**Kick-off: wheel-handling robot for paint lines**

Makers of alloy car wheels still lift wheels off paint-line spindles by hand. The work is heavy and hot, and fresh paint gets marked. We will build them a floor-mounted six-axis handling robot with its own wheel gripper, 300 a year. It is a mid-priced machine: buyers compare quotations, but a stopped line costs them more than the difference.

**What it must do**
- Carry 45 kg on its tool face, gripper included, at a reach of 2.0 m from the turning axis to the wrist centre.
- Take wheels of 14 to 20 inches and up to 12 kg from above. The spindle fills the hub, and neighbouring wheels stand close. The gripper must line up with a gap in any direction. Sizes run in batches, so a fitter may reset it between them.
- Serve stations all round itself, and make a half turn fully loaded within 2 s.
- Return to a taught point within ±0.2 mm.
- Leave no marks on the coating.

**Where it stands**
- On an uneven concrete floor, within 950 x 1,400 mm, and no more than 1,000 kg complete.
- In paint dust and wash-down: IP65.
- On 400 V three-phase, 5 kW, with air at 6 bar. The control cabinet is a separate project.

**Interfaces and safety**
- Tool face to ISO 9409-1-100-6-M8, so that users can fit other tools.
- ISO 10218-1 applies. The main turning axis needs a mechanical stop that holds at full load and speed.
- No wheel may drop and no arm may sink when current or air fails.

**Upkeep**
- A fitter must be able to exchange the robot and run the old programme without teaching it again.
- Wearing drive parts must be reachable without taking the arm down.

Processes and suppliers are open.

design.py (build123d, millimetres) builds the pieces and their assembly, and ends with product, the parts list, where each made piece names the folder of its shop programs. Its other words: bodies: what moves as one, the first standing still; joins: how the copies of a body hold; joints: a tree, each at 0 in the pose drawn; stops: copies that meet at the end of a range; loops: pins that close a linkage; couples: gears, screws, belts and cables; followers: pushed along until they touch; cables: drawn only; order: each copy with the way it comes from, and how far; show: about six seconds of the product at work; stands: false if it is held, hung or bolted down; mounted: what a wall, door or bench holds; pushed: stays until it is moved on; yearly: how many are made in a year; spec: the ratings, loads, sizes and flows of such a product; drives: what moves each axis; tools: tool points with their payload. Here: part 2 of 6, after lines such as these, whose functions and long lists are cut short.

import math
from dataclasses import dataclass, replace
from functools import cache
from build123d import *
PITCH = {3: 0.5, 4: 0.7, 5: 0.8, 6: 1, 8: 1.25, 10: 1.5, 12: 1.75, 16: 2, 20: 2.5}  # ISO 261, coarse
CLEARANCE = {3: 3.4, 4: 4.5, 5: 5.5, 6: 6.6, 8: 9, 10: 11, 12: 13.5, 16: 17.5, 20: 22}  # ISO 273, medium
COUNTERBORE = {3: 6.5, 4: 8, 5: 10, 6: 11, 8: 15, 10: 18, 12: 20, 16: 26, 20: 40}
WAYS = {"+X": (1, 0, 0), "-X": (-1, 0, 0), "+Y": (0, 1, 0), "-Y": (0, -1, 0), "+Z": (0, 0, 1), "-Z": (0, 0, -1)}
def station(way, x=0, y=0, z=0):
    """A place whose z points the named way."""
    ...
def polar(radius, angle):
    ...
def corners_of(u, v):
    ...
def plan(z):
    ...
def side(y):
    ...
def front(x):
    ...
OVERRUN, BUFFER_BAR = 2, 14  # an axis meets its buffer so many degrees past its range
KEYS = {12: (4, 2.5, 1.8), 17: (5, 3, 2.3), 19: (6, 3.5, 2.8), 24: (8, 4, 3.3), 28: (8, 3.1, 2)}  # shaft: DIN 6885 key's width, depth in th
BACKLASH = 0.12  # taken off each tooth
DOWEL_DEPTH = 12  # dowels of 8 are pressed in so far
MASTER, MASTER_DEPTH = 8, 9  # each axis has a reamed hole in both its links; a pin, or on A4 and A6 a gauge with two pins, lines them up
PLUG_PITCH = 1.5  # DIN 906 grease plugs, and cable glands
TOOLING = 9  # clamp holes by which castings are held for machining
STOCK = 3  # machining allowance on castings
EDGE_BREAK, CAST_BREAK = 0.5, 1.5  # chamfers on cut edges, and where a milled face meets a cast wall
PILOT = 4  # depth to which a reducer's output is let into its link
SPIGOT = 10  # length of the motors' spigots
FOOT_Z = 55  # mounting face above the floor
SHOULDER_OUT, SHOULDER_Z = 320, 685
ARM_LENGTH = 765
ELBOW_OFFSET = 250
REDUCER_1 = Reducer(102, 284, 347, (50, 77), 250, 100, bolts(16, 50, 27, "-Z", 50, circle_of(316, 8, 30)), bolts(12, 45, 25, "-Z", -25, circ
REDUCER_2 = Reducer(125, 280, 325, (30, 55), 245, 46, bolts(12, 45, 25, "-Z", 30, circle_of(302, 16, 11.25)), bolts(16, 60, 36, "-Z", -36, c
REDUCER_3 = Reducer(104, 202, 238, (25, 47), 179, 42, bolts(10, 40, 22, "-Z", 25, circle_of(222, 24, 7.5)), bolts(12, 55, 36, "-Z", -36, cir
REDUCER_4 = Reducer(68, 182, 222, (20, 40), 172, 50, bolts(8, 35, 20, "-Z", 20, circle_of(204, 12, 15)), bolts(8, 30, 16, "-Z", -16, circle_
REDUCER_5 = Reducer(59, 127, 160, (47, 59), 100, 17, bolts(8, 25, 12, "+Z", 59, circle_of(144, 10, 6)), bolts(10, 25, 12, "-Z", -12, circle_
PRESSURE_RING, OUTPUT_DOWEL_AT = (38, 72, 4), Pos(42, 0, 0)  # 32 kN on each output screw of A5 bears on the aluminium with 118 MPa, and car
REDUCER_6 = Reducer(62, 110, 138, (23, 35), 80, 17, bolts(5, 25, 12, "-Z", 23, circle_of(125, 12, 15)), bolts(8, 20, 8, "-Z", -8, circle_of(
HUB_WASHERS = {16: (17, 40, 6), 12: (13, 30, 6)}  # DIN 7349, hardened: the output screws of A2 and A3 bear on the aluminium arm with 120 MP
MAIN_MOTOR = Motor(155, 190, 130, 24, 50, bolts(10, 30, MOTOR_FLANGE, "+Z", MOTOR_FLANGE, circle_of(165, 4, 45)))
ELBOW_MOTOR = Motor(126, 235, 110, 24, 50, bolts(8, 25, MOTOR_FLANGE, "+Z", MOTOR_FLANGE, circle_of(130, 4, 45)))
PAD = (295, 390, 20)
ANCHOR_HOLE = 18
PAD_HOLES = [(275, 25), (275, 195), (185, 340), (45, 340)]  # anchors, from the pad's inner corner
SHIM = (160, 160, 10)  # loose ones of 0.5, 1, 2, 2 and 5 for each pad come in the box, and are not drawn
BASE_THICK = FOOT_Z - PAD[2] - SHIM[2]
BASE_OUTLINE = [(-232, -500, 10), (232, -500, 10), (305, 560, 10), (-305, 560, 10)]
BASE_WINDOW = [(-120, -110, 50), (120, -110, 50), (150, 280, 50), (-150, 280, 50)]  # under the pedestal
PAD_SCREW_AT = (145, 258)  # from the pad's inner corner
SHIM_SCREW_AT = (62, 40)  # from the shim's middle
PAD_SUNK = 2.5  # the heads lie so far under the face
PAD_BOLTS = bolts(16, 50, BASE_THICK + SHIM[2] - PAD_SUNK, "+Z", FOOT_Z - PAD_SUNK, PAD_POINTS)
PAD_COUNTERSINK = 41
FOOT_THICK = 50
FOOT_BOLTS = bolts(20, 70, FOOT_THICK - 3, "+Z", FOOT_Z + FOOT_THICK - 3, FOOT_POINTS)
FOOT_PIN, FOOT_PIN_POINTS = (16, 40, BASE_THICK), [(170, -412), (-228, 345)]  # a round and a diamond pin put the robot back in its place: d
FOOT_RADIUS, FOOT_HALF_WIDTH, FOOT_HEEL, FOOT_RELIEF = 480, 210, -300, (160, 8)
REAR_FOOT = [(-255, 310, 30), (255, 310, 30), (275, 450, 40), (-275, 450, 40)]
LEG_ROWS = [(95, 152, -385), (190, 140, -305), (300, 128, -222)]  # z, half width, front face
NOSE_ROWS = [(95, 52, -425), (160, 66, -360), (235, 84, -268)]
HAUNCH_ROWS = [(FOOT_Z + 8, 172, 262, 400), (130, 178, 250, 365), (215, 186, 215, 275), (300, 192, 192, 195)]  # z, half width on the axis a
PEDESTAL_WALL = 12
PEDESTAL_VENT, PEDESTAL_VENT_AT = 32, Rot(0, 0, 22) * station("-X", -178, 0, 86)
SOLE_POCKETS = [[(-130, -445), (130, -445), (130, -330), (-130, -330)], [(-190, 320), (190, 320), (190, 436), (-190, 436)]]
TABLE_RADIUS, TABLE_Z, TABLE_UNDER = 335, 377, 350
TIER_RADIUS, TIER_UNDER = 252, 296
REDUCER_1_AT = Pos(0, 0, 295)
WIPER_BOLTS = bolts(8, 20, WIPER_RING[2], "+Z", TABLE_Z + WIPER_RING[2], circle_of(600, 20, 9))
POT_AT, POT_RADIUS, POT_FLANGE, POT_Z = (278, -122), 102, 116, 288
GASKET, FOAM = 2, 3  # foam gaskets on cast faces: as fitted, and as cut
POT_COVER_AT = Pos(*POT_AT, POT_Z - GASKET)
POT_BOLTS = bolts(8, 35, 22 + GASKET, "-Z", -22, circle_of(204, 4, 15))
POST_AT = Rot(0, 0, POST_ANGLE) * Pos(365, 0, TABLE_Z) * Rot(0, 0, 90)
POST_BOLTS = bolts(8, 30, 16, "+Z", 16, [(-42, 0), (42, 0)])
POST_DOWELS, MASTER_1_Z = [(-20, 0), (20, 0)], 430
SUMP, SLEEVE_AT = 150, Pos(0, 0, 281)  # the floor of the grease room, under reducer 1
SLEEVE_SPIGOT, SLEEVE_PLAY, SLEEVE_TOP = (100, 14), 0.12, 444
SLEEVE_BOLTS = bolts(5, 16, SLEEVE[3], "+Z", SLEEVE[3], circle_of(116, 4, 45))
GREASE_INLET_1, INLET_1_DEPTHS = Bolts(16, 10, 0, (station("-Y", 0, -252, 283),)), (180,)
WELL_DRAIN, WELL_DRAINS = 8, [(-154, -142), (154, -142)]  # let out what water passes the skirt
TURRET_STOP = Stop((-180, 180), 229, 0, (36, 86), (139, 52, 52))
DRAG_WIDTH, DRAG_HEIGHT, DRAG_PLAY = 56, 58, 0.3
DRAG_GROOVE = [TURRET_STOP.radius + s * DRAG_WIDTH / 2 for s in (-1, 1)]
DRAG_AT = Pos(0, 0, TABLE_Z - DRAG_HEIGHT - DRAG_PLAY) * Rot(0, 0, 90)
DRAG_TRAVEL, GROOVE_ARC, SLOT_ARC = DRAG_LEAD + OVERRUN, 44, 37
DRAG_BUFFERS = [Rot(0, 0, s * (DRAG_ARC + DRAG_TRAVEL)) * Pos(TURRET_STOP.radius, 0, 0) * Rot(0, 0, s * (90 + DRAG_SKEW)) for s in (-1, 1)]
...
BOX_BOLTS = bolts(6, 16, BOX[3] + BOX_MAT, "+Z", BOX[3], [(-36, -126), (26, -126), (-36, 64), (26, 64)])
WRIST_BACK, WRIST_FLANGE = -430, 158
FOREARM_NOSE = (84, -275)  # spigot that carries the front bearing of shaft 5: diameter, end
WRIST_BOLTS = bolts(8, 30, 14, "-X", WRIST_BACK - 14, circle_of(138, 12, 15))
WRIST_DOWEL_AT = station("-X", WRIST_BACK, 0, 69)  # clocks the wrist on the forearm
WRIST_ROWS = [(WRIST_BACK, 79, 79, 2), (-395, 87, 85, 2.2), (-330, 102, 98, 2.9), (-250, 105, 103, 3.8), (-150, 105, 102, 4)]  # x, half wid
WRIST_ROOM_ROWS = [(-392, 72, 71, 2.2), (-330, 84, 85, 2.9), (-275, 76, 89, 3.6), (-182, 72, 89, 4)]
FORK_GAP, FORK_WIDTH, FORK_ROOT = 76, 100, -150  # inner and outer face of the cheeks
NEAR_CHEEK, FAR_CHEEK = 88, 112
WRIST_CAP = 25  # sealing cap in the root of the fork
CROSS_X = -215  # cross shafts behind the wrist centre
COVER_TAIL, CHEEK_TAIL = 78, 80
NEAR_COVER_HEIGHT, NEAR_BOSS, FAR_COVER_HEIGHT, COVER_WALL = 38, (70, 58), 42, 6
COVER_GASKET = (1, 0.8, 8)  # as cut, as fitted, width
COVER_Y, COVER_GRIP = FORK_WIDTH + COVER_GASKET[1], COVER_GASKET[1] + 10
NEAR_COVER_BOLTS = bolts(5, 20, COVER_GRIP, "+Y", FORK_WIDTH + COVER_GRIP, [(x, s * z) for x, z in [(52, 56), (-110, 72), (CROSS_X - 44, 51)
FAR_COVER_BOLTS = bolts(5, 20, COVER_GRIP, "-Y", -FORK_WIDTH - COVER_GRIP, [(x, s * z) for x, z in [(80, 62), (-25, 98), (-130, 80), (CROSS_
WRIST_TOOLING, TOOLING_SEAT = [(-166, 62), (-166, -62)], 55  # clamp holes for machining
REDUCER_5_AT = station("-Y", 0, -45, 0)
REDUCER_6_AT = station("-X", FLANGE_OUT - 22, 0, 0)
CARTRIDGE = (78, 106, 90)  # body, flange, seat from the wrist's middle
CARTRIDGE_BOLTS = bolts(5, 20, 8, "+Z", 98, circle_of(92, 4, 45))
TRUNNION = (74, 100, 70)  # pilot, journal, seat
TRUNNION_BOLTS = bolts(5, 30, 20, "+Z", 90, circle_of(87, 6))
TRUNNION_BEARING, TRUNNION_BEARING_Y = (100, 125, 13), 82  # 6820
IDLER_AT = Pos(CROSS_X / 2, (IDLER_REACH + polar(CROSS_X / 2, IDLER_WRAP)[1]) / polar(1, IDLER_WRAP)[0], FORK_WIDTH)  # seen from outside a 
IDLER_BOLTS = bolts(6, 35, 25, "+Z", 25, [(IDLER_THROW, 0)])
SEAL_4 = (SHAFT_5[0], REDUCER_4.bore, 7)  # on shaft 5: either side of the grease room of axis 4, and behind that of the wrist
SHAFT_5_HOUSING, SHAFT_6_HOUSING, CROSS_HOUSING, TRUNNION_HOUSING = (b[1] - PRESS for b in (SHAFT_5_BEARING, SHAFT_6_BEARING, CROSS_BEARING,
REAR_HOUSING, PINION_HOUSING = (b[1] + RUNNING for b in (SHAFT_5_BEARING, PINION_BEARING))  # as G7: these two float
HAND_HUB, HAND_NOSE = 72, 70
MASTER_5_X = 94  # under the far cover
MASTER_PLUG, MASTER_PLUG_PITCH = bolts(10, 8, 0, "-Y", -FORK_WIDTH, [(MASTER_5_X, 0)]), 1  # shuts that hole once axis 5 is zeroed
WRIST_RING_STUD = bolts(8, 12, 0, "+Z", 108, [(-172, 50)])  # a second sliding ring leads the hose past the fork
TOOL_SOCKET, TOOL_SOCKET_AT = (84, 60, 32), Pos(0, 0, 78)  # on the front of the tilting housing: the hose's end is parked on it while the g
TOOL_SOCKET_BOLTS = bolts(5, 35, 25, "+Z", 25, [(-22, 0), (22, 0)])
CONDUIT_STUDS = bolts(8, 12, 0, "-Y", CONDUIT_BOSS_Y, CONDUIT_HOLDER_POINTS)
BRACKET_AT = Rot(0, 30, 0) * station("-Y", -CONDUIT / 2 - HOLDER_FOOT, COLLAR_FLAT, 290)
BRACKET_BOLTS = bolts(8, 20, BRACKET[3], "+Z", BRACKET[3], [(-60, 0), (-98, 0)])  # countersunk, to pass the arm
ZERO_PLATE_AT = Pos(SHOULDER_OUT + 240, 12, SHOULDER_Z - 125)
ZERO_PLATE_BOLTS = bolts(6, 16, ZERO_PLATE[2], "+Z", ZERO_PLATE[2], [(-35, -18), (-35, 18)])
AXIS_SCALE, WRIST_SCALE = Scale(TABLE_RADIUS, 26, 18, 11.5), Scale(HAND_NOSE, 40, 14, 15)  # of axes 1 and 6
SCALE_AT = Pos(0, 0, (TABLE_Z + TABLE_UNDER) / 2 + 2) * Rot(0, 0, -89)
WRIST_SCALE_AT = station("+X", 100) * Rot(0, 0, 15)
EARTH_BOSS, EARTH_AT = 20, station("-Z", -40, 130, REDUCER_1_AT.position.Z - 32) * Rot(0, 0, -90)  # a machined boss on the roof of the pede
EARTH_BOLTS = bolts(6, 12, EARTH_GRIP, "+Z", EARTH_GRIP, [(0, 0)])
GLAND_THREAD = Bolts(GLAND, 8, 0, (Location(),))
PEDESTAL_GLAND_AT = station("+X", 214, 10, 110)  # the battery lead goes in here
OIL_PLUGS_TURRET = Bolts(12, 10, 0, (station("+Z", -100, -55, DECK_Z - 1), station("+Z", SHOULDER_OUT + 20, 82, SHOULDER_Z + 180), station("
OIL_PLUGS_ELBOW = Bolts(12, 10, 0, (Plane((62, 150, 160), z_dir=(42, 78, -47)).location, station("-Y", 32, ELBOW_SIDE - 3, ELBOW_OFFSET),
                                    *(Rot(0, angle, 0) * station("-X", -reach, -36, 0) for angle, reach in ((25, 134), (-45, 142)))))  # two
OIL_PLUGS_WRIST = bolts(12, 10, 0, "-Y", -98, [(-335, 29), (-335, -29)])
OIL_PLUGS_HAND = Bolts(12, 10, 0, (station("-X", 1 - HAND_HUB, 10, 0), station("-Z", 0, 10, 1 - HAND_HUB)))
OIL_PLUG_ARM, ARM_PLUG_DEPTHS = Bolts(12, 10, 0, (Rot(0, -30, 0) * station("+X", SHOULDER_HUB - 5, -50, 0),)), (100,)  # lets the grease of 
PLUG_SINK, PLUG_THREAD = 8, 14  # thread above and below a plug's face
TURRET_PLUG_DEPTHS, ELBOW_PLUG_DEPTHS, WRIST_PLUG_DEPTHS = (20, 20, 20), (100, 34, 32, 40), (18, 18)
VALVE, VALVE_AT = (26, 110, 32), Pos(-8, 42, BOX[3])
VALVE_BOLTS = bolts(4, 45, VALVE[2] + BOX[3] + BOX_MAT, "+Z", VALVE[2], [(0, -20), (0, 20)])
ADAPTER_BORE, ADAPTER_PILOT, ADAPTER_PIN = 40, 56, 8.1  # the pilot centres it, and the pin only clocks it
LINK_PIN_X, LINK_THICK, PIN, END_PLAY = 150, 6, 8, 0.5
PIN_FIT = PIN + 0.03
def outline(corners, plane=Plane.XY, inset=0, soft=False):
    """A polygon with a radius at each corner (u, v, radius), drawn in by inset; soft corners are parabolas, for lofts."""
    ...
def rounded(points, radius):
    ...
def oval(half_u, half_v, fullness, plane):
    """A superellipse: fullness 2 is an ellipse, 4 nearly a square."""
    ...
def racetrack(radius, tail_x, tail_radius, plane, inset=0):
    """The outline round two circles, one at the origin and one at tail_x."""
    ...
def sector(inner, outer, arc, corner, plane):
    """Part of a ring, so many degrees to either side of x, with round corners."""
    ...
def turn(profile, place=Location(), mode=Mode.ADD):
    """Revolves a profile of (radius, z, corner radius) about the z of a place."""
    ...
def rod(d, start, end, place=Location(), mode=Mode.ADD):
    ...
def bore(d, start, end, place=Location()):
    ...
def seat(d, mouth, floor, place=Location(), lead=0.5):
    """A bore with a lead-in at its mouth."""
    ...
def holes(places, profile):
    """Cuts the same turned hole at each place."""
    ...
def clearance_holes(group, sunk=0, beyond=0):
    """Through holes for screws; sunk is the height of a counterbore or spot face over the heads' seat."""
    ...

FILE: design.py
def tapped_holes(group, through=0, pitch=None):
    """Threads for screws, through that thickness or else blind, with the drill's run-out below."""
    r, pitch, top = group.size / 2, pitch or PITCH[group.size], -group.grip
    if through:
        return holes(group.places, [(0, top), (r, top), (r, top - through), (0, top - through)])
    core, end = round(group.size - pitch + 0.01, 1) / 2, top - group.thread_depth
    floor = end - math.ceil(2 * pitch)
    return holes(group.places, [(0, top), (r, top), (r, end), (core, end), (core, floor), (0, floor - core * math.tan(math.radians(20)))])


def plug_holes(group, depths):
    """The thread of a taper plug, and the way on into a grease room."""
    r, core = group.size / 2, (group.size - PLUG_PITCH) / 2
    for place, depth in zip(group.places, depths):
        holes([place], [(0, PLUG_SINK), (r, PLUG_SINK), (r, -PLUG_THREAD), (core, -PLUG_THREAD), (core, -depth - 5), (0, -depth - 5 - 0.6 * core)])


def pin_holes(places, d, depth, above=0):
    """Reamed blind holes."""
    return holes(places, [(0, above), (d / 2, above), (d / 2, -depth), (0, -depth)])


def both(group, *frames):
    return replace(group, places=tuple(frame * p for frame in frames for p in group.places))


def threads_for(*groups):
    """The tapped holes of a bought unit."""
    return [
        {"male": False, "d": g.size, "pitch": PITCH[g.size], "from": tuple((p * Pos(0, 0, -g.grip)).position), "to": tuple((p * Pos(0, 0, -g.grip - g.thread_depth)).position)}
        for g in groups
        for p in g.places
    ]


def keyway(shaft, start, end):
    """The keyway of a hub, toward +x."""
    width, _, depth = KEYS[shaft]
    return extrude(outline([(0, -width / 2), (shaft / 2 + depth, -width / 2), (shaft / 2 + depth, width / 2), (0, width / 2)], plan(start)), end - start, dir=(0, 0, 1), mode=Mode.SUBTRACT)


def key_outline(shaft, middle, length):
    """A round-ended key on the floor of its seat, toward +x."""
    width, depth, _ = KEYS[shaft]
    with BuildSketch(Plane((shaft / 2 - depth, 0, middle), x_dir=(0, 0, 1), z_dir=(1, 0, 0))) as sketch:
        SlotOverall(length, width)
    return sketch.sketch


def keyseat(shaft, middle, length):
    return extrude(key_outline(shaft, middle, length), shaft, mode=Mode.SUBTRACT)


def spur_outline(module, teeth, z):
    """Involute teeth of 20 degrees, with a tooth on +x."""
    pitch, pressure = module * teeth / 2, math.radians(20)
    base, root, tip = pitch * math.cos(pressure), pitch - 1.25 * module, pitch + module

    def half(radius):
        roll = math.acos(min(base / radius, 1))
        return math.degrees((math.pi * module / 2 - BACKLASH) / (2 * pitch) + math.tan(pressure) - pressure - math.tan(roll) + roll)

    radii, edges = [root + (tip - root) * k / 5 for k in range(6)], []
    for k in range(teeth):
        middle, step = 360 * k / teeth, 360 / teeth
        up, down = [Vector(*polar(r, middle - half(r))) for r in radii], [Vector(*polar(r, middle + half(r))) for r in radii[::-1]]
        edges += [Edge.make_spline(up), Edge.make_three_point_arc(up[-1], polar(tip, middle), down[0]), Edge.make_spline(down)]
        edges.append(Edge.make_three_point_arc(down[-1], polar(root, middle + step / 2), polar(root, middle + step - half(root))))
    return plan(z) * Face(Wire(edges))


def slab(corners, plane, depth, edge=0, mode=Mode.ADD):
    """Extrudes an outline along its plane's normal; edge rounds both rims."""
    with BuildPart() as body:
        extrude(outline(corners, plane), depth, dir=plane.z_dir)
        if edge:
            rims = body.faces().filter_by(Axis(plane.origin, plane.z_dir))
            fillet(rims.edges(), edge)
    return add(body.part, mode=mode)


def rims_of(face):
    """The outline of a flat face and those of its windows, without its round holes."""
    return [face.outer_wire(), *(wire for wire in face.inner_wires() if len(wire.edges()) > 1)]


def end_faces(part, way):
    """The flat faces that lie furthest the named way."""
    axis = Axis((0, 0, 0), WAYS[way])
    return part.faces().filter_by(axis).group_by(axis)[-1]


def break_edges(body, *ways, size=EDGE_BREAK):
    """Chamfers the rims of the faces that look the named ways."""
    return chamfer([edge for way in ways for face in end_faces(body.part, way) for rim in rims_of(face) for edge in rim.edges()], size)


def break_counterbores(group, thick):
    """Chamfers the mouths of the counterbores in a plate."""
    for place in group.places:
        seat(COUNTERBORE[group.size], thick - group.grip, 0, place, EDGE_BREAK)


# ---------------------------------------------------------------- castings: the outer body with its machining stock, the cored rooms, then the cuts


def haunch_section(z, waist, back, depth, inset=0):
    return outline([(-waist, -150, 130), (waist, -150, 130), (back + 20, depth, 150), (-back - 20, depth, 150)], plan(z), inset)


def drag_shelf(mode=Mode.ADD):
    return extrude(sector(*DRAG_SHELF, 12, plan(TIER_UNDER).rotated((0, 0, 90))), TABLE_Z + STOCK - TIER_UNDER, dir=(0, 0, 1), mode=mode)


def drag_pockets(inset=0):
    """The floors of the drag stop's groove and of the two bays."""
    inner, outer = DRAG_GROOVE
    return [sector(inner + inset, outer - inset, GROOVE_ARC, 2, Plane(DRAG_AT)), *(outline(bay, Plane(DRAG_AT * place), inset) for bay, place in zip(DRAG_BAYS, DRAG_BUFFERS))]


@cache
def pedestal_body():
    with BuildPart() as body:
        loft([haunch_section(*row) for row in HAUNCH_ROWS])
        loft([outline([(-half, face, 35), (half, face, 35), (half, -40, 10), (-half, -40, 10)], plan(z)) for z, half, face in LEG_ROWS])
        loft([outline([(-half, face, 32), (half, face, 32), (half + 45, face + 95, 5), (-half - 45, face + 95, 5)], plan(z)) for z, half, face in NOSE_ROWS])
        with BuildPart() as foot:
            with BuildSketch(plan(FOOT_Z - STOCK)) as sole:
                Circle(FOOT_RADIUS)
                with Locations((0, FOOT_HEEL)):
                    Rectangle(2 * FOOT_HALF_WIDTH, FOOT_RADIUS, align=(Align.CENTER, Align.MAX), mode=Mode.INTERSECT)
                fillet(sole.vertices(), 22)
            extrude(amount=FOOT_THICK + STOCK)
            fillet(foot.edges().group_by(Axis.Z)[-1], 7)
            with Locations((0, -FOOT_RADIUS, FOOT_Z)):
                Box(FOOT_RELIEF[0], FOOT_RADIUS, 2 * FOOT_RELIEF[1], mode=Mode.SUBTRACT)
        slab(REAR_FOOT, plan(FOOT_Z - STOCK), FOOT_THICK + STOCK)
        slab(rounded(corners_of(PLUG_PLATE[0] / 2 + 6, PLUG_PLATE[1] / 2 + 6), 12), Plane(PLUG_PLATE_AT).offset(-GASKET), -150)
        turn([(0, 262), (185, 262), (TIER_RADIUS - 8, TIER_UNDER, 14), (TIER_RADIUS, TABLE_UNDER - 8, 10), (TABLE_RADIUS, TABLE_UNDER, 8), (TABLE_RADIUS, TABLE_Z + STOCK), (0, TABLE_Z + STOCK)])
        rod(32, -20, 0, PEDESTAL_GLAND_AT)
        turn([(0, -40), (19, -40), (17, 1, 3), (0, 1)], GREASE_INLET_1.places[0])
        drag_shelf()
        pot = Pos(*POT_AT, 0)
        turn([(0, POT_Z), (POT_FLANGE, POT_Z), (POT_FLANGE, POT_Z + 26, 8), (POT_RADIUS + 2, POT_Z + 32, 6), (POT_RADIUS, TABLE_Z + STOCK), (0, TABLE_Z + STOCK)], pot)
    return body.part


@cache
def pedestal_rooms():
    """: the hollow under the table, the pockets under the feet, the well for reducer 1, the pot and the way to the connectors."""
    floor, sole = REDUCER_1_AT.position.Z, FOOT_Z - 10
    with BuildPart() as rooms:
        loft([haunch_section(z, waist, back, depth, PEDESTAL_WALL) for z, waist, back, depth in [(sole, 171, 260, 400), (130, 178, 246, 358), (215, 186, 208, 266), (floor - 28, 180, 184, 212)]])
        loft([outline(rounded([(-half, face), (half, face), (half, -60), (-half, -60)], 26), plan(z)) for z, half, face in [(sole, 142, -395), (130, 134, -338), (262, 119, -228)]])
        slab(PLUG_WINDOW, Plane(PLUG_PLATE_AT).offset(10), -190)
        for pocket in SOLE_POCKETS:
            slab(rounded(pocket, 14), plan(sole), FOOT_Z + FOOT_THICK - PEDESTAL_WALL - sole)
        bore(EARTH_BOSS, -10, 2, EARTH_AT)
        turn([(0, -70), (20, -70), (16, 0, 1), (0, 0)], LOOP_RING_STUD.places[0], Mode.SUBTRACT)
        rod(PEDESTAL_VENT, -40, 40, PEDESTAL_VENT_AT)
        rod(SLEEVE_SPIGOT[0] - 2 * STOCK, floor - 60, floor + 20)
        turn([(0, floor + PILOT), (218, floor + PILOT, 16), (TIER_RADIUS - 13, TABLE_UNDER - 14, 20), (TIER_RADIUS - 12, TABLE_Z + 10), (0, TABLE_Z + 10)])
        drag_shelf(Mode.SUBTRACT)
        for pocket in drag_pockets(STOCK):
            extrude(Pos(0, 0, STOCK) * pocket, DRAG_HEIGHT + 5, dir=(0, 0, 1))
        turn([(0, POT_Z - 10), (74, POT_Z - 10), (72, TABLE_Z - 24, 10), (0, TABLE_Z - 24)], Pos(*POT_AT, 0) * Pos(*polar(14, -24), 0))
        rod(2 * POT_FLANGE + 6, POT_Z - 32, POT_Z, Pos(*POT_AT, 0))
    return rooms.part


@cache
def pedestal_faced():
    """The outer body, with its soles and its table milled and their rims chamfered."""
    with BuildPart() as body:
        add(pedestal_body())
        split(bisect_by=plan(FOOT_Z), keep=Keep.TOP)
        split(bisect_by=plan(TABLE_Z), keep=Keep.BOTTOM)
        break_edges(body, "+Z", "-Z", size=CAST_BREAK)
    return body.part


def make_pedestal():
    floor = REDUCER_1_AT.position.Z
    with BuildPart() as pedestal:
        add(pedestal_faced())
        add(pedestal_rooms(), mode=Mode.SUBTRACT)
        seat(REDUCER_1.output, floor + PILOT, floor)
        bore(SUMP, SLEEVE_AT.position.Z, floor)
        seat(SLEEVE_SPIGOT[0], 0, -SLEEVE_SPIGOT[1] - 1, SLEEVE_AT, 1)
        tapped_holes(SLEEVE_BOLTS.at(SLEEVE_AT), through=SLEEVE_SPIGOT[1])
        plug_holes(GREASE_INLET_1, INLET_1_DEPTHS)
        plain_holes(WELL_DRAINS, WELL_DRAIN, floor - 28, floor + PILOT + 1)
        for pocket in drag_pockets():
            extrude(pocket, DRAG_HEIGHT + 1, dir=(0, 0, 1), mode=Mode.SUBTRACT)
        plain_holes([DRAG_DRAIN], WELL_DRAIN, TIER_UNDER - 2, TABLE_UNDER)
        tapped_holes(both(TURRET_STOP.screws, *DRAG_BUFFERS).at(DRAG_AT))
        tapped_holes(LOOP_RING_STUD)
        bore(EARTH_BOSS + 4, 0, 3, EARTH_AT)
        pin_holes([station("-Z", x, y, FOOT_Z) for x, y in FOOT_PIN_POINTS], FOOT_PIN[0] + PIN_FIT - PIN, FOOT_PIN[1] - FOOT_PIN[2] + 2)
        pin_holes([POST_AT * Pos(x, y, 0) for x, y in POST_DOWELS], PIN, DOWEL_DEPTH)
        clearance_holes(REDUCER_1.output_bolts.at(REDUCER_1_AT), sunk=6)
        clearance_holes(FOOT_BOLTS, sunk=6)
        for group in WIPER_BOLTS, KEEPER_BOLTS, POT_BOLTS.at(POT_COVER_AT), POST_BOLTS.at(POST_AT), PLUG_PLATE_BOLTS.at(PLUG_PLATE_AT), AXIS_SCALE.screws.at(SCALE_AT), EARTH_BOLTS.at(EARTH_AT):
            tapped_holes(group)
        tapped_holes(GLAND_THREAD.at(PEDESTAL_GLAND_AT), through=32)
    return pedestal.part


@cache
def turret_body():
    drum = station("+Y", SHOULDER_OUT, 0, SHOULDER_Z)
    case_z, (across, along) = REDUCER_1_AT.position.Z + REDUCER_1.flange_z[1], TURRET_STOP.dog
    with BuildPart() as body:
        turn([(0, case_z - STOCK), (178, case_z - STOCK), (182, DECK_Z - 14, 8), (SKIRT_RADIUS - 13, DECK_Z - 14, 8), (SKIRT_RADIUS - 11, SKIRT_Z), (SKIRT_RADIUS + 1, SKIRT_Z), (SKIRT_RADIUS, DECK_Z, 12), (0, DECK_Z)])
        slab(rounded(corners_of(MOTOR_PAD, MOTOR_PAD), 26), Plane(MOTOR_1_AT).offset(STOCK), -40)
        turn([(0, SKIRT_Z), (PINION_BOSS, SKIRT_Z, 6), (PINION_BOSS, GEAR_ROOM_Z), (0, GEAR_ROOM_Z)], Pos(MOTOR_1_AT.position.X, MOTOR_1_AT.position.Y, 0))  # wraps the pinion's pocket
        slab([(SKIRT_RADIUS - 6 - along / 2 + u, v) for u, v in corners_of(along / 2, across / 2)], plan(SKIRT_Z), DECK_Z - SKIRT_Z - 8)
        angle, width, reach, under = SKIRT_LUG
        slab(rounded(corners_of(reach, width / 2), 6), Plane(Rot(0, 0, angle) * Pos(SKIRT_RADIUS, 0, under)), DECK_Z - under - 1)
        rod(HARNESS_COLLAR, DECK_Z - 5, DECK_Z + HARNESS_SEAL[1])
        loft([outline(corners, plan(z), soft=True) for z, corners in NECK_ROWS])
        (r0, y0), (r1, y1), (r2, y2), (r3, y3) = DRUM_ROWS
        turn([(0, y0 - STOCK), (r0, y0 - STOCK), (r1, y1, 200), (r2, y2, 300), (r3, y3, 4), (0, y3)], drum)
        slab(BEAM_OUTLINE, side(BEAM_Y[1]), BEAM_Y[1] - BEAM_Y[0])
        slab(RIDGE_OUTLINE, side(RIDGE_Y[1]), RIDGE_Y[1] - RIDGE_Y[0])
        x, z, radius = LIFT_LUG
        slab([(x - 50, z - 46), (x - 12, z + radius + 10, radius - 12), (x + 20, z + radius + 10, radius - 12), (x + 50, z - 46)], side(70), LIFT_LUG_THICK)
        reach, top = ZERO_PLATE_AT.position.X - 20, ZERO_PLATE_AT.position.Z
        slab([(SHOULDER_OUT + 40, top - 44), (reach - 14, top - 44, 12), (reach, top), (SHOULDER_OUT + 100, top)], side(42), 42 - BEAM_Y[0])
        thick, length, height = SHOULDER_STOP.buffer
        for place, root in zip(SHOULDER_BUFFERS, (14, 66)):
            for start, z in (thick - BUFFER_BAR - 4, 0), (thick, height + 1):  # the bar's seat, and the abutment
                slab(rounded([(start, -length / 2 - 3), (thick + SHOULDER_ABUTMENT, -length / 2 - 3), (thick + SHOULDER_ABUTMENT, length / 2 + 3), (start, length / 2 + 3)], 3), Plane(place).offset(-root), root + z)
        for place in EYE_STUDS.places:
            rod(36, -32, 0, place)
    return body.part


@cache
def turret_rooms():
    drum = station("+Y", SHOULDER_OUT, 0, SHOULDER_Z)
    case_z, wall_y = REDUCER_1_AT.position.Z + REDUCER_1.flange_z[1], MOTOR_2_AT.position.Y
    (_, y0), _, (r2, y2), (r3, y3) = DRUM_ROWS
    pilot, spigot = REDUCER_2.body / 2, MAIN_MOTOR.spigot / 2 - STOCK
    with BuildPart() as shroud:
        turn([(0, wall_y - 2), (r2 - DRUM_WALL, wall_y - 2, 6), (r2 - DRUM_WALL - 1, y2, 60), (r3 - DRUM_WALL + 2, y3), (r3 - DRUM_WALL + 2, y3 + 30), (0, y3 + 30)], drum)
        slab(rounded(corners_of(MOTOR_PAD, MOTOR_PAD), 26), Plane(MOTOR_2_AT).offset(STOCK), -20, mode=Mode.SUBTRACT)
        slab([(SHOULDER_OUT + u, SHOULDER_Z - DRUM_SHELF + v) for u, v in corners_of(200, DRUM_WALL / 2)], side(y3 - 3), 120, mode=Mode.SUBTRACT)
        slab([(SHELF_RIB_X + u, SHOULDER_Z - DRUM_SHELF - 40 + v) for u, v in corners_of(DRUM_WALL / 2, 40)], side(y3 - 3), 120, mode=Mode.SUBTRACT)
    with BuildPart() as neck:
        loft([outline(corners, plan(z), NECK_WALL, soft=True) for z, corners in NECK_ROWS])
        split(bisect_by=plan(DECK_Z + 8), keep=Keep.TOP)
        split(bisect_by=plan(NECK_ROWS[-1][0] - NECK_WALL), keep=Keep.BOTTOM)
        turn([(0, -40), (186, -40), (186, 95), (r2 + 2, y2), (r3 + 4, y3 + 6), (0, y3 + 6)], drum, Mode.SUBTRACT)
        extrude(outline(rounded(NECK_POCKET, 7), side(235), -10), 102, dir=(0, -1, 0), mode=Mode.SUBTRACT)
    with BuildPart() as rooms:
        add(neck.part)
        turn([(0, case_z - 30), (REDUCER_1.body / 2 - STOCK, case_z - 30), (REDUCER_1.body / 2 - STOCK, GEAR_ROOM_Z, 5), (50, GEAR_ROOM_Z), (50, DECK_Z), (HARNESS_SEAL[0] / 2 - STOCK, DECK_Z),
              (HARNESS_SEAL[0] / 2 - STOCK, DECK_Z + 40), (0, DECK_Z + 40)])
        turn([(0, -54), (PINION_POCKET, -54), (PINION_POCKET, -30), (spigot, -24), (spigot, 30), (0, 30)], MOTOR_1_AT)
        turn([(0, -50), (168, -50), (167, y0 - STOCK), (pilot - STOCK, y0 - STOCK), (pilot - STOCK, y0 + 22), (pilot + 2, y0 + 38), (pilot + 28, y0 + 42, 6), (pilot + 26, wall_y - 20, 8), (spigot, wall_y - 20), (spigot, wall_y + 10), (0, wall_y + 10)], drum)
        add(shroud.part)
        for pocket in BEAM_POCKETS:
            slab(rounded(pocket, 8), side(BEAM_Y[1] + 25), BEAM_Y[1] + 25 - BEAM_Y[0] - BEAM_WEB)
        with BuildPart() as arch:
            slab(BEAM_ARCH, side(BEAM_Y[1] + 3), BEAM_Y[1] - BEAM_Y[0] + 30)
            bore(HARNESS_COLLAR, DECK_Z, DECK_Z + HARNESS_SEAL[1])
        slab(rounded(NECK_POCKET, 7), side(235), 92)
        for pocket, floor in BACK_POCKETS:
            slab(rounded(pocket, 10), side(floor), floor + 70)
        x, z, radius = BEAM_EYE
        rod(2 * radius, BEAM_Y[1] - 8, BEAM_Y[1] + 25, station("+Y", x, 0, z))
    return rooms.part


def make_turret():
    drum = station("+Y", SHOULDER_OUT, 0, SHOULDER_Z)
    case_z, face_y, wall_y = REDUCER_1_AT.position.Z + REDUCER_1.flange_z[1], DRUM_ROWS[0][1], MOTOR_2_AT.position.Y
    with BuildPart() as turret:
        add(turret_body())
        add(turret_rooms(), mode=Mode.SUBTRACT)
        split(bisect_by=plan(case_z), keep=Keep.TOP)
        seat(REDUCER_1.body, case_z, case_z + 26)
        seat(SEAL_1[1], GEAR_ROOM_Z, GEAR_ROOM_Z + SEAL_1[2])
        slab(corners_of(MAIN_MOTOR.square / 2, MAIN_MOTOR.square / 2), Plane(MOTOR_1_AT), STOCK + 1, mode=Mode.SUBTRACT)
        seat(MAIN_MOTOR.spigot, 0, -SPIGOT - 2, MOTOR_1_AT)
        bore(REDUCER_2.flange + 7, face_y - STOCK - 1, face_y, drum)
        seat(REDUCER_2.body, face_y, face_y + 32, drum)
        slab(corners_of(MAIN_MOTOR.square / 2, MAIN_MOTOR.square / 2), Plane(MOTOR_2_AT), STOCK + 1, mode=Mode.SUBTRACT)
        seat(MAIN_MOTOR.spigot, wall_y, wall_y - 22, drum)
        bore(HARNESS_SEAL[0], DECK_Z - 1, DECK_Z + HARNESS_SEAL[1] + 1)
        pin_holes(TURRET_MASTERS[:1], MASTER, MASTER_DEPTH, 2)
        bore(MASTER, RIDGE_Y[0] - RIDGE_Y[1], 0, TURRET_MASTERS[1])
        for group in REDUCER_1.case_bolts.at(REDUCER_1_AT), REDUCER_2.case_bolts.at(REDUCER_2_AT), MAIN_MOTOR.screws.at(MOTOR_1_AT), both(SHOULDER_STOP.screws, *SHOULDER_BUFFERS), ZERO_PLATE_BOLTS.at(ZERO_PLATE_AT), EYE_STUDS:
            tapped_holes(group)
        tapped_holes(MAIN_MOTOR.screws.at(MOTOR_2_AT), through=20)
        for mouth, floor in (0, -LIFT_LUG_THICK), (-LIFT_LUG_THICK, 0):
            seat(LIFT_EYE, mouth, floor, LIFT_EYE_AT, CAST_BREAK)
        plug_holes(OIL_PLUGS_TURRET, TURRET_PLUG_DEPTHS)
        for x, y in TURRET_TOOLING_Z:
            bore(TOOLING, GEAR_ROOM_Z - 2, DECK_Z, Pos(x, y, 0))
        for x, z in TURRET_TOOLING_Y:
            bore(TOOLING, BEAM_Y[0], BEAM_Y[0] + BEAM_WEB, station("+Y", x, 0, z))
    return turret.part


def arm_section(plane, inset=0):
    """The lower arm seen from the side: a bow between its two hubs."""
    with BuildSketch(plane) as sketch:
        with BuildLine():
            (front_x, _), (back_x, _) = ARM_FRONT[0], ARM_BACK[0]
            lower, upper = front_x - inset, -back_x - inset
            crown = Vector(*polar(upper, 45)) + Vector(0, ARM_LENGTH)
            Spline((lower, 0), *[(x - inset, z) for x, z in ARM_FRONT[1:-1]], crown, tangents=[(0, 1), (-1, 1)])
            ThreePointArc(crown, (0, ARM_LENGTH + upper), (-upper, ARM_LENGTH))
            Spline([(x + inset, z) for x, z in ARM_BACK], tangents=[(0, -1), (0, -1)])
            ThreePointArc((-lower, 0), (0, -lower), (lower, 0))
        make_face()
    return sketch.sketch


def arm_band(inner, outer):
    """All that lies between the arm's cranked inner face and its crowned outer face."""
    with BuildPart() as band:
        with BuildSketch(front(-200)):
            with BuildLine():
                Line(inner[0], inner[1])
                Spline(inner[1:-1], tangents=[(0, 1), (0, 1)])
                Polyline(inner[-2], inner[-1], outer[-1])
                Spline(outer[::-1])
                Line(outer[0], inner[0])
            make_face()
        extrude(amount=500)
    return band.part


def elbow_abutment(mode=Mode.ADD):
    """: one block backs both buffers of axis 3."""
    thick, length, height = ELBOW_STOP.buffer
    corners = [(place * Pos(thick, s * (length / 2 + 1), 0)).position for place in ELBOW_BUFFERS for s in (1, -1)]
    return slab([(p.X, p.Z, 3) for p in corners], side(TRACK_Y + height), height + 4, mode=mode)

@cache
def arm_body():
    draft = math.tan(math.radians(1.5))
    with BuildPart() as body:
        loft([arm_section(side(ARM_PARTING + out), abs(out) * draft) for out in (70, 0, -130)], ruled=True)
        add(arm_band(ARM_INNER, ARM_OUTER), mode=Mode.INTERSECT)
        for radius, place, foot in (SHOULDER_HUB - 2, ARM_REDUCER_2_AT, -60), (ELBOW_HUB, ARM_REDUCER_3_AT, -16):
            turn([(0, foot), (radius, foot), (radius + (foot - 7) * draft, PILOT + STOCK), (0, PILOT + STOCK)], place)
        for place in CONDUIT_STUDS.places:
            turn([(0, -48), (20, -48), (16, 0, 2), (0, 0)], place)
        loft([outline(rounded(BUFFER_EAR, 16), side(y), inset) for y, inset in ((TRACK_Y, 0), (TRACK_Y - 28, 0.7))], ruled=True)
        across, along = SHOULDER_STOP.dog
        with BuildPart() as stop:
            loft([SHOULDER_DOG_AT * outline(rounded(corners_of(across / 2 + grow, along / 2 + grow), 12), plan(z)) for z, grow in ((-97, 1.3), (0, -1.3))], ruled=True)
            fillet(stop.edges().group_by(Axis.Y)[-1], 8)
        loft([outline(rounded(corners, 14), side(y)) for y, corners in zip((-118, -74), DOG_RIB)], ruled=True)
        elbow_abutment()
    return body.part


@cache
def arm_rooms():
    tips = ARM_STAR_TIPS
    with BuildPart() as rooms:
        with BuildPart() as star:
            for a, b in zip(tips, tips[1:] + tips[:1]):
                loft([outline(rounded([ARM_STAR, a, b], 14), side(y), inset) for y, inset in ((-70, 4), (-270, 8))], ruled=True)
            add(arm_band([(y + 40, z) for y, z in ARM_INNER], [(y + ARM_WALL, z) for y, z in ARM_OUTER]), mode=Mode.INTERSECT)
            bore(ARM_STAR_HUB, -280, -60, station("+Y", ARM_STAR[0], 0, ARM_STAR[1]))
        loft([outline(rounded(ARM_CORNER_POCKET, 6), side(y), inset) for y, inset in ((-70, 0), (-135, 1.5))], ruled=True)
        with BuildPart() as track:
            inner, outer = (ELBOW_STOP.radius + s * TRACK_WIDTH / 2 for s in (-1, 1))
            turn([(inner, TRACK_Y, 2), (outer, TRACK_Y, 2), (outer + 0.5, TRACK_Y + 20), (inner - 0.5, TRACK_Y + 20)], station("+Y", 0, 0, ARM_LENGTH))
            split(bisect_by=plan(ARM_LENGTH + ELBOW_HUB), keep=Keep.BOTTOM)
            split(bisect_by=front(-SHOULDER_HUB), keep=Keep.TOP)
            for place in ELBOW_BUFFERS:
                slab(rounded([(x, s * TRACK_WIDTH / 2) for x, s in [(-22, -1), (ELBOW_STOP.buffer[0], -1), (ELBOW_STOP.buffer[0], 1), (-22, 1)]], 2), Plane(place), 20)
            elbow_abutment(Mode.SUBTRACT)
        rod(22, 0, 20, OIL_PLUG_ARM.places[0])
        for pocket, floor in zip(ARM_BACK_POCKETS, (TRACK_Y - 20, -108)):
            slab(rounded(pocket, 12), side(floor), 290 + floor)
        for reducer, place in (REDUCER_2, ARM_REDUCER_2_AT), (REDUCER_3, ARM_REDUCER_3_AT):
            _, washer, thick = HUB_WASHERS[reducer.output_bolts.size]
            ring, floor = reducer.output_bolts.radius, thick - reducer.output_bolts.grip - STOCK
            turn([(0, -180), (ring + washer / 2 + 5, -180), (ring + washer / 2 + 3, floor, 2), (ARM_CAP / 2 - STOCK, floor), (ARM_CAP / 2 - STOCK, -8), (ring - 22, -8, 4), (ring - 20, 20), (0, 20)], place)
    return rooms.part


def make_lower_arm():
    with BuildPart() as arm:
        add(arm_body())
        add(arm_rooms(), mode=Mode.SUBTRACT)
        for reducer, place, hub in (REDUCER_2, ARM_REDUCER_2_AT, SHOULDER_HUB), (REDUCER_3, ARM_REDUCER_3_AT, ELBOW_HUB):
            bore(2 * hub + 2, PILOT, PILOT + STOCK + 1, place)
            seat(reducer.output, PILOT, 0, place)
            _, washer, thick = HUB_WASHERS[reducer.output_bolts.size]
            clearance_holes(reducer.output_bolts.at(place))
            holes(reducer.output_bolts.at(place).places, [(0, -thick), (washer / 2 + 1, -thick), (washer / 2 + 1, 0), (0, 0)])
            bore(ARM_CAP, -reducer.output_bolts.grip - STOCK, -8, place)
        tapped_holes(CONDUIT_STUDS)
        plug_holes(OIL_PLUG_ARM, ARM_PLUG_DEPTHS)
        tapped_holes(both(ELBOW_STOP.screws, *ELBOW_BUFFERS))
        pin_holes([SHOULDER_DOG_AT, ARM_MASTER], MASTER, MASTER_DEPTH)
        tapped_holes(RATING_PLATE_BOLTS.at(RATING_PLATE_AT))
    return arm.part


ELBOW_DOG_AT = Rot(0, 90 + ELBOW_STOP.dog_angle, 0) * station("+Y", 0, 0, ELBOW_STOP.radius)
ELBOW_DOG_Y = (TRACK_Y + 4, -88)
FOREARM_AXIS = station("+X", 0, 0, ELBOW_OFFSET)
MASTER_4_ANGLE = 10
ELBOW_MASTER = FOREARM_AXIS * Pos(*polar(127, MASTER_4_ANGLE), COLLAR_PROFILE[-1][1])


@cache
def elbow_body():
    with BuildPart() as body:
        loft([outline(corners, plan(z), soft=True) for z, corners in ELBOW_ROWS])
        with BuildPart() as gear_case:
            slab(GEAR_CASE, front(GEAR_CASE_BACK - STOCK), GEAR_CASE_FRONT - GEAR_CASE_BACK + STOCK)
            fillet(gear_case.edges().group_by(Axis.X)[-1], 14)
        turn([(0, ELBOW_SIDE - 1), (ELBOW_RIM[0], ELBOW_SIDE - 1, 3), (ELBOW_RIM[0], ELBOW_RIM[1], 8), (112, ELBOW_RIM[1] + 30), (0, ELBOW_RIM[1] + 30)], station("+Y"))
        with BuildPart() as collar:
            turn(COLLAR_PROFILE, FOREARM_AXIS)
            split(bisect_by=side(COLLAR_FLAT), keep=Keep.BOTTOM)
        turn([(0, -30), (17, -30), (16, 0, 2), (0, 0)], ELBOW_MASTER)
        (across, along), (tip, root) = ELBOW_STOP.dog, ELBOW_DOG_Y
        slab(rounded(corners_of(across / 2, along / 2), 5), Plane(ELBOW_DOG_AT).offset(tip), root - tip, 2)
        slab([(4 - across / 2, -10), (across / 2 - 4, -10), (across + 6, along + 6), (-across - 6, along + 6)], Plane(ELBOW_DOG_AT).offset(ELBOW_SIDE + 2), root - ELBOW_SIDE - 5)
        slab([(62, -118), (122, -146, 16), (146, -122, 16), (118, -62)], side(-96), 24)
    return body.part


def elbow_hollow():
    """: the housing is a shell. Its upper hollow opens into the belt room, and its lower one into the motor's recess."""
    barrel, wall_y = station("+Y"), MOTOR_3_AT.position.Y + STOCK
    with BuildPart() as hollow:
        loft([outline(corners, plan(z), ELBOW_WALL, soft=True) for z, corners in ELBOW_ROWS[1:]])
        slab(ELBOW_HOLLOW, front(-78), 250, mode=Mode.INTERSECT)
        turn([(0, -130), (139, -130), (139, -72), (116, -48), (116, wall_y), (0, wall_y)], barrel, Mode.SUBTRACT)
        bore(208, 66, 280, barrel)
        slab([(-160, 50), (170, 50), (170, 64), (82, 64), (60, 104, 40), (-160, 104)], side(280), 340, mode=Mode.SUBTRACT)
        turn([(0, REAR_BEARING_X - STOCK), (37, REAR_BEARING_X - STOCK), (42, PARTITION[0]), (108, PARTITION[0]), (108, 26), (117, 30), (129, 52), (129, 130), (0, 130)], FOREARM_AXIS, Mode.SUBTRACT)
        bore(86, PARTITION[0], 60, Pos(0, *WRIST_MOTOR_POINTS[0]) * FOREARM_AXIS)
        for place, depth in zip(OIL_PLUGS_ELBOW.places, ELBOW_PLUG_DEPTHS):
            bore(34, -depth, 30, place)
    return hollow.part


@cache
def elbow_rooms():
    """: the seats of reducers 3 and 4, the motor's recess, the grease room and the belt room."""
    barrel, seat_y, wall_y = station("+Y"), REDUCER_3_AT.position.Y + REDUCER_3.flange_z[1], MOTOR_3_AT.position.Y
    seat_x, pilot_3, pilot_4 = REDUCER_4_AT.position.X - REDUCER_4.flange_z[1], REDUCER_3.body / 2, REDUCER_4.body / 2
    with BuildPart() as rooms:
        turn([(0, -150), (128, -150), (127, seat_y - STOCK, 2), (pilot_3 - STOCK, seat_y - STOCK), (pilot_3 - STOCK, seat_y + 18), (pilot_3 + 3, seat_y + 24), (pilot_3 + 3, wall_y - 18, 4),
              (ELBOW_MOTOR.spigot / 2 - STOCK, wall_y - 18), (ELBOW_MOTOR.spigot / 2 - STOCK, wall_y + STOCK), (89, wall_y + STOCK, 3), (92, 270), (0, 270)], barrel)
        turn([(0, PARTITION[1]), (pilot_4 + 3, PARTITION[1], 4), (pilot_4 + 3, seat_x - 22), (pilot_4 - STOCK, seat_x - 16), (pilot_4 - STOCK, seat_x + STOCK), (115, seat_x + STOCK, 2), (116, 110), (0, 110)], FOREARM_AXIS)
        rod(62, PARTITION[1], 36, Pos(0, *WRIST_MOTOR_POINTS[0]) * FOREARM_AXIS)
        with BuildPart() as belts:
            slab(BELT_ROOM, front(GEAR_CASE_BACK - 10), PARTITION[0] - GEAR_CASE_BACK + 10)
            turn([(0, REAR_BEARING_X - STOCK), (37, REAR_BEARING_X - STOCK), (40, 0), (0, 0)], FOREARM_AXIS, Mode.SUBTRACT)
        add(elbow_hollow())
        for place in OIL_PLUGS_ELBOW.places:  # flats for the drill to start on
            rod(22, 0, 40, place)
        rod(46, -70, 20, FOREARM_AXIS)
        rod(46, -30, 20, Pos(0, *WRIST_MOTOR_POINTS[0]) * FOREARM_AXIS)
    return rooms.part


def make_elbow_housing():
    barrel, seat_y, wall_y = station("+Y"), REDUCER_3_AT.position.Y + REDUCER_3.flange_z[1], MOTOR_3_AT.position.Y
    seat_x = REDUCER_4_AT.position.X - REDUCER_4.flange_z[1]
    with BuildPart() as housing:
        add(elbow_body())
        add(elbow_rooms(), mode=Mode.SUBTRACT)
        slab(GEAR_CASE, front(GEAR_CASE_BACK), -STOCK - 1, mode=Mode.SUBTRACT)
        break_edges(housing, "-X")
        bore(REDUCER_3.flange + 4, seat_y - STOCK - 1, seat_y, barrel)
        seat(REDUCER_3.body, seat_y, seat_y + 26, barrel)
        bore(172, wall_y, wall_y + STOCK + 1, barrel)
        seat(ELBOW_MOTOR.spigot, wall_y, wall_y - 20, barrel)
        bore(REDUCER_4.flange + 4, seat_x, seat_x + STOCK + 1, FOREARM_AXIS)
        seat(REDUCER_4.body, seat_x, seat_x - 24, FOREARM_AXIS)
        bore(80, REAR_BEARING_X - STOCK - 1, REAR_BEARING_X, FOREARM_AXIS)
        seat(REAR_HOUSING, REAR_BEARING_X, REAR_SEAL_X, FOREARM_AXIS)
        seat(SEAL_4[1], REAR_SEAL_X, REAR_SEAL_X + SEAL_4[2], FOREARM_AXIS)
        pinion = Pos(0, *WRIST_MOTOR_POINTS[0]) * FOREARM_AXIS
        seat(PINION_HOUSING, PARTITION[0], PARTITION[1] + 1, pinion, 1)
        for group in REDUCER_3.case_bolts.at(REDUCER_3_AT), REDUCER_4.case_bolts.at(REDUCER_4_AT), MOTOR_PLATE_BOLTS, BOX_BOLTS.at(BOX_AT), CASE_THREADS, BRACKET_BOLTS.at(BRACKET_AT):
            tapped_holes(group)
        tapped_holes(ELBOW_MOTOR.screws.at(MOTOR_3_AT), through=18)
        tapped_holes(VALVE_BOLTS.at(BOX_AT * VALVE_AT))
        plug_holes(OIL_PLUGS_ELBOW, ELBOW_PLUG_DEPTHS)
        pin_holes([ELBOW_MASTER], MASTER, MASTER_DEPTH)
        for y, z in PARTITION_HOLES:
            bore(10, *PARTITION, station("+X", 0, y, z))
        for y, z in MOTOR_PLATE_DOWELS:
            bore(PIN, GEAR_CASE_BACK, GEAR_CASE_BACK + DOWEL_DEPTH, station("+X", 0, y, z))
        bore(TOOLING, *ELBOW_DOG_Y, ELBOW_DOG_AT)
        bore(MASTER, -124, -90, ELBOW_LUG_AT)
    return housing.part


@cache
def wrist_body():
    with BuildPart() as body:
        rows = [(WRIST_BACK - STOCK, *WRIST_ROWS[0][1:]), *WRIST_ROWS[1:]]
        loft([oval(width, height, fullness, front(x)) for x, width, height, fullness in rows])
        for way, radius in (1, NEAR_CHEEK), (-1, FAR_CHEEK):
            extrude(racetrack(radius, CROSS_X, CHEEK_TAIL, side(way * FORK_GAP)), FORK_WIDTH - FORK_GAP + STOCK + 3, dir=(0, way, 0))
        turn([(0, -13), (18, -13), (16, 0, 1), (0, 0)], WRIST_RING_STUD.places[0])
    return body.part


@cache
def wrist_rooms():
    """: the room of the bevel gears, and the cored seats that lead into it."""
    axis, cross = station("+X"), station("+Y", CROSS_X, 0, 0)
    with BuildPart() as rooms:
        nose = FOREARM_NOSE[0] / 2
        turn([(0, WRIST_BACK - 20), (nose - STOCK, WRIST_BACK - 20), (nose - STOCK, WRIST_BACK + 30), (52, WRIST_BACK + 44, 10), (52, FORK_ROOT - 14, 10), (WRIST_CAP / 2 - STOCK, FORK_ROOT - 14), (WRIST_CAP / 2 - STOCK, FORK_ROOT + 10), (0, FORK_ROOT + 10)], axis)
        loft([oval(width, height, fullness, front(x)) for x, width, height, fullness in WRIST_ROOM_ROWS])
        rod(CARTRIDGE[0] - 2 * STOCK, -120, 120, cross)
        for (x, z), way in zip(2 * WRIST_TOOLING, ("+Y", "+Y", "-Y", "-Y")):
            rod(18, TOOLING_SEAT, 120, station(way, x, 0, z))
        for place in OIL_PLUGS_WRIST.places:
            rod(22, 0, 20, place)
        rod(TRUNNION_BEARING[1] - 12, FORK_GAP - 10, 120, station("+Y"))
        rod(REDUCER_5.body - 2 * STOCK, FORK_GAP - 10, 120, station("-Y"))
    return rooms.part


def cheek_chamfer(way, radius):
    """What is cut off the rim of a cheek, from the cross shaft forward."""
    with BuildPart() as waste:
        extrude(racetrack(radius, CROSS_X, CHEEK_TAIL, side(way * FORK_WIDTH), -2), EDGE_BREAK + 1, dir=(0, -way, 0))
        rims = [racetrack(radius, CROSS_X, CHEEK_TAIL, side(way * (FORK_WIDTH - depth)), EDGE_BREAK - depth) for depth in (0, EDGE_BREAK + 1)]
        loft(rims, ruled=True, mode=Mode.SUBTRACT)
        split(bisect_by=front(CROSS_X), keep=Keep.TOP)
    return waste.part


def make_wrist_body():
    with BuildPart() as wrist:
        add(wrist_body())
        add(wrist_rooms(), mode=Mode.SUBTRACT)
        split(bisect_by=front(WRIST_BACK), keep=Keep.TOP)
        split(bisect_by=side(FORK_WIDTH), keep=Keep.TOP)
        split(bisect_by=side(-FORK_WIDTH), keep=Keep.BOTTOM)
        add([cheek_chamfer(1, NEAR_CHEEK), cheek_chamfer(-1, FAR_CHEEK)], mode=Mode.SUBTRACT)
        rim = WRIST_FLANGE / 2 - EDGE_BREAK
        turn([(rim, 0), (rim + STOCK, 0), (rim + STOCK, STOCK)], station("+X", WRIST_BACK), Mode.SUBTRACT)
        seat(FOREARM_NOSE[0], WRIST_BACK, WRIST_BACK + 34, station("+X"))
        for way in "+Y", "-Y":
            cross = station(way, CROSS_X, 0, 0)
            bore(CARTRIDGE[1] + 2, CARTRIDGE[2], FORK_WIDTH, cross)
            seat(CARTRIDGE[0], CARTRIDGE[2], 30, cross)
            tapped_holes(CARTRIDGE_BOLTS.at(cross))
            tapped_holes(IDLER_BOLTS.at(station(way) * IDLER_AT))
        plug_holes(OIL_PLUGS_WRIST, WRIST_PLUG_DEPTHS)
        bore(PIN, -DOWEL_DEPTH - 1, 0, WRIST_DOWEL_AT)
        bore(MASTER, FORK_GAP, FORK_WIDTH, station("-Y", MASTER_5_X))
        tapped_holes(MASTER_PLUG, pitch=MASTER_PLUG_PITCH)
        bore(WRIST_CAP, FORK_ROOT - 15, FORK_ROOT, station("+X"))
        for x, z in WRIST_TOOLING:
            bore(TOOLING, -TOOLING_SEAT, TOOLING_SEAT, station("+Y", x, 0, z))
        seat(TRUNNION_HOUSING, FORK_WIDTH, TRUNNION_BEARING_Y, station("+Y"))
        flange_seat = -REDUCER_5_AT.position.Y + REDUCER_5.flange_z[0]
        bore(REDUCER_5.flange + 2, flange_seat, FORK_WIDTH, station("-Y"))
        seat(REDUCER_5.body, flange_seat, FORK_GAP, station("-Y"))
        tapped_holes(REDUCER_5.case_bolts.at(REDUCER_5_AT), through=flange_seat - FORK_GAP)
        for group in WRIST_BOLTS, NEAR_COVER_BOLTS, FAR_COVER_BOLTS, WRIST_RING_STUD:
            tapped_holes(group)
    return wrist.part


def cover_shell(radius, height, edge, wall=0):
    """A domed racetrack that stands on z = 0, or the room in it."""
    with BuildPart() as shell:
        foot = -STOCK - (2 if wall else 0)
        loft([racetrack(radius, CROSS_X, COVER_TAIL, plan(z), wall + inset) for z, inset in ((foot, 0), (height - wall, 3))], ruled=True)
        fillet(shell.edges().group_by(Axis.Z)[-1], edge - wall)
    return shell.part


NEAR_COVER_AT = Pos(0, COVER_Y, 0) * Rot(-90, 0, 0)
FAR_COVER_AT = Pos(0, -COVER_Y, 0) * Rot(90, 0, 0)


NEAR_COVER = (NEAR_CHEEK, NEAR_COVER_HEIGHT, 26, NEAR_COVER_BOLTS.seen_from(NEAR_COVER_AT), NEAR_BOSS)  # radius, height, edge, screws, boss
FAR_COVER = (FAR_CHEEK, FAR_COVER_HEIGHT, 30, FAR_COVER_BOLTS.seen_from(FAR_COVER_AT), None)


def cover_body(radius, height, edge, _, boss):
    with BuildPart() as cover:
        add(cover_shell(radius, height, edge))
        if boss:
            turn([(0, 5), (boss[0] + 2, 5), (boss[0] - 2, boss[1], 22), (0, boss[1])], Pos(CROSS_X, 0, 0))
    return cover.part


def cover_room(radius, height, edge, screws, boss):
    with BuildPart() as room:
        add(cover_shell(radius, height, edge, COVER_WALL))
        if boss:
            turn([(0, 0), (boss[0] - COVER_WALL + 1, 0), (boss[0] - COVER_WALL - 2, boss[1] - COVER_WALL, 16), (0, boss[1] - COVER_WALL)], Pos(CROSS_X, 0, 0))
        for place in screws.places:
            turn([(0, -20), (8, -20), (10, 50), (0, 50)], place, Mode.SUBTRACT)
    return room.part


def wrist_cover_from(sizes):
    with BuildPart() as cover:
        add(cover_body(*sizes))
        add(cover_room(*sizes), mode=Mode.SUBTRACT)
        split(bisect_by=Plane.XY, keep=Keep.TOP)
        clearance_holes(sizes[3], sunk=NEAR_BOSS[1])
        if sizes[4]:  # a look at the belt's pulley, capped
            bore(WRIST_CAP, 0, NEAR_BOSS[1], Pos(CROSS_X, 0, 0))
    return cover.part


def make_near_cover():
    return wrist_cover_from(NEAR_COVER)


def make_far_cover():
    return wrist_cover_from(FAR_COVER)


def cover_gasket(radius, screws):
    """; z = 0 is its face on the wrist body."""
    thick, _, width = COVER_GASKET
    with BuildPart() as gasket:
        with BuildSketch():
            add(racetrack(radius, CROSS_X, COVER_TAIL, Plane.XY))
            add(racetrack(radius, CROSS_X, COVER_TAIL, Plane.XY, width), mode=Mode.SUBTRACT)
            with Locations([(p.position.X, p.position.Y) for p in screws.places]):
                Circle(width + 1)
                Circle(CLEARANCE[screws.size] / 2, mode=Mode.SUBTRACT)
        extrude(amount=thick)
    return gasket.part


def make_near_gasket():
    return cover_gasket(NEAR_CHEEK, NEAR_COVER[3])


def make_far_gasket():
    return cover_gasket(FAR_CHEEK, FAR_COVER[3])


HAND_SEAT = REDUCER_6_AT.position.X - REDUCER_6.flange_z[1]
HAND_MASTER = station("-Y", MASTER_5_X, -HAND_NOSE)  # serves axes 5 and 6
PRESSURE_RING_AT = REDUCER_5_AT * Pos(0, 0, -REDUCER_5.output_bolts.grip)
HAND_DOWEL_AT = REDUCER_5_AT * OUTPUT_DOWEL_AT


@cache
def hand_body():
    width = TRUNNION[2] + STOCK
    with BuildPart() as body:
        turn([(0, -width), (HAND_HUB - 2, -width, 3), (HAND_HUB, 0), (HAND_HUB - 2, width, 3), (0, width)], station("+Y"))
        turn([(0, 0), (58, 0), (60, 68, 10), (HAND_NOSE, 80, 4), (HAND_NOSE, HAND_SEAT + STOCK), (0, HAND_SEAT + STOCK)], station("+X"))
        slab(rounded(corners_of(34, 22), 8), Plane(TOOL_SOCKET_AT), -22)
    return body.part


@cache
def hand_rooms():
    """: the room of the last bevel pair."""
    wall = REDUCER_5_AT.position.Y + REDUCER_5.output_bolts.grip
    with BuildPart() as rooms:
        turn([(0, wall + STOCK), (56, wall + STOCK, 5), (56, 44, 10), (TRUNNION[0] / 2 - STOCK, 52), (TRUNNION[0] / 2 - STOCK, 90), (0, 90)], station("+Y"))
        turn([(0, 20), (26, 20), (26, 66), (46, 76, 4), (REDUCER_6.body / 2 - STOCK, 82), (REDUCER_6.body / 2 - STOCK, 130), (0, 130)], station("+X"))
        rod(REDUCER_5.body - 1, 52, 90, station("-Y"))
    return rooms.part


def make_tilting_housing():
    face = -REDUCER_5_AT.position.Y
    with BuildPart() as housing:
        add(hand_body())
        add(hand_rooms(), mode=Mode.SUBTRACT)
        split(bisect_by=front(HAND_SEAT), keep=Keep.BOTTOM)
        split(bisect_by=side(TRUNNION[2]), keep=Keep.TOP)
        split(bisect_by=side(-TRUNNION[2]), keep=Keep.BOTTOM)
        seat(REDUCER_6.body, HAND_SEAT, HAND_SEAT - 28, station("+X"))
        seat(TRUNNION[0], TRUNNION[2], 50, station("+Y"))
        bore(REDUCER_5.body + 5, face + PILOT, TRUNNION[2], station("-Y"))
        seat(REDUCER_5.output, face + PILOT, face, station("-Y"))
        bore(PRESSURE_RING[1] + 1, -STOCK - 1, PRESSURE_RING[2], PRESSURE_RING_AT)
        clearance_holes(REDUCER_5.output_bolts.at(REDUCER_5_AT))
        pin_holes([HAND_DOWEL_AT], ADAPTER_PIN, PLATE_DOWEL_HOLE)
        tapped_holes(REDUCER_6.case_bolts.at(REDUCER_6_AT))
        tapped_holes(TRUNNION_BOLTS.at(station("+Y")))
        tapped_holes(TOOL_SOCKET_BOLTS.at(TOOL_SOCKET_AT))
        tapped_holes(WRIST_SCALE.screws.at(WRIST_SCALE_AT))
        plug_holes(OIL_PLUGS_HAND, WRIST_PLUG_DEPTHS)
        pin_holes([HAND_MASTER], MASTER, MASTER_DEPTH)
    return housing.part


def make_pressure_ring():
    """: spreads the preload of the output screws of axis 5."""
    with BuildPart() as ring:
        add(make_washer(*PRESSURE_RING))
        clearance_holes(REDUCER_5.output_bolts.at(REDUCER_5_AT).seen_from(PRESSURE_RING_AT))
    return ring.part

# ---------------------------------------------------------------- floor plates and small fittings


def plain_holes(points, d, start, end):
    return holes([Pos(*p, 0) for p in points], [(0, start), (d / 2, start), (d / 2, end), (0, end)])


def plate(size, radius, z=0):
    return slab(rounded(corners_of(size[0] / 2, size[1] / 2), radius), plan(z), size[2])


def make_floor_pad():
    with BuildPart() as pad:
        slab(rounded([(0, 0), (PAD[0], 0), PAD[:2], (0, PAD[1])], 8), plan(0), PAD[2])
        plain_holes(PAD_HOLES, ANCHOR_HOLE, 0, PAD[2])
        plain_holes([PAD_SCREW_AT], PAD_BOLTS.size, 0, PAD[2])
        break_edges(pad, "+Z", "-Z")
    return pad.part


def make_shim():
    with BuildPart() as shim:
        plate(SHIM, 8)
        plain_holes([SHIM_SCREW_AT], ANCHOR_HOLE, 0, SHIM[2])
    return shim.part


def make_base_plate():
    with BuildPart() as base:
        slab(BASE_OUTLINE, plan(FOOT_Z - BASE_THICK), BASE_THICK)
        slab(BASE_WINDOW, plan(FOOT_Z - BASE_THICK), BASE_THICK, mode=Mode.SUBTRACT)
        clearance_holes(PAD_BOLTS)
        holes(PAD_BOLTS.places, [(0, PAD_SUNK), (PAD_COUNTERSINK / 2, PAD_SUNK), (0, PAD_SUNK - PAD_COUNTERSINK / 2)])
        tapped_holes(FOOT_BOLTS, through=BASE_THICK)
        plain_holes(FOOT_PIN_POINTS, FOOT_PIN[0], FOOT_Z - BASE_THICK, FOOT_Z)
        break_edges(base, "+Z", "-Z")
    return base.part
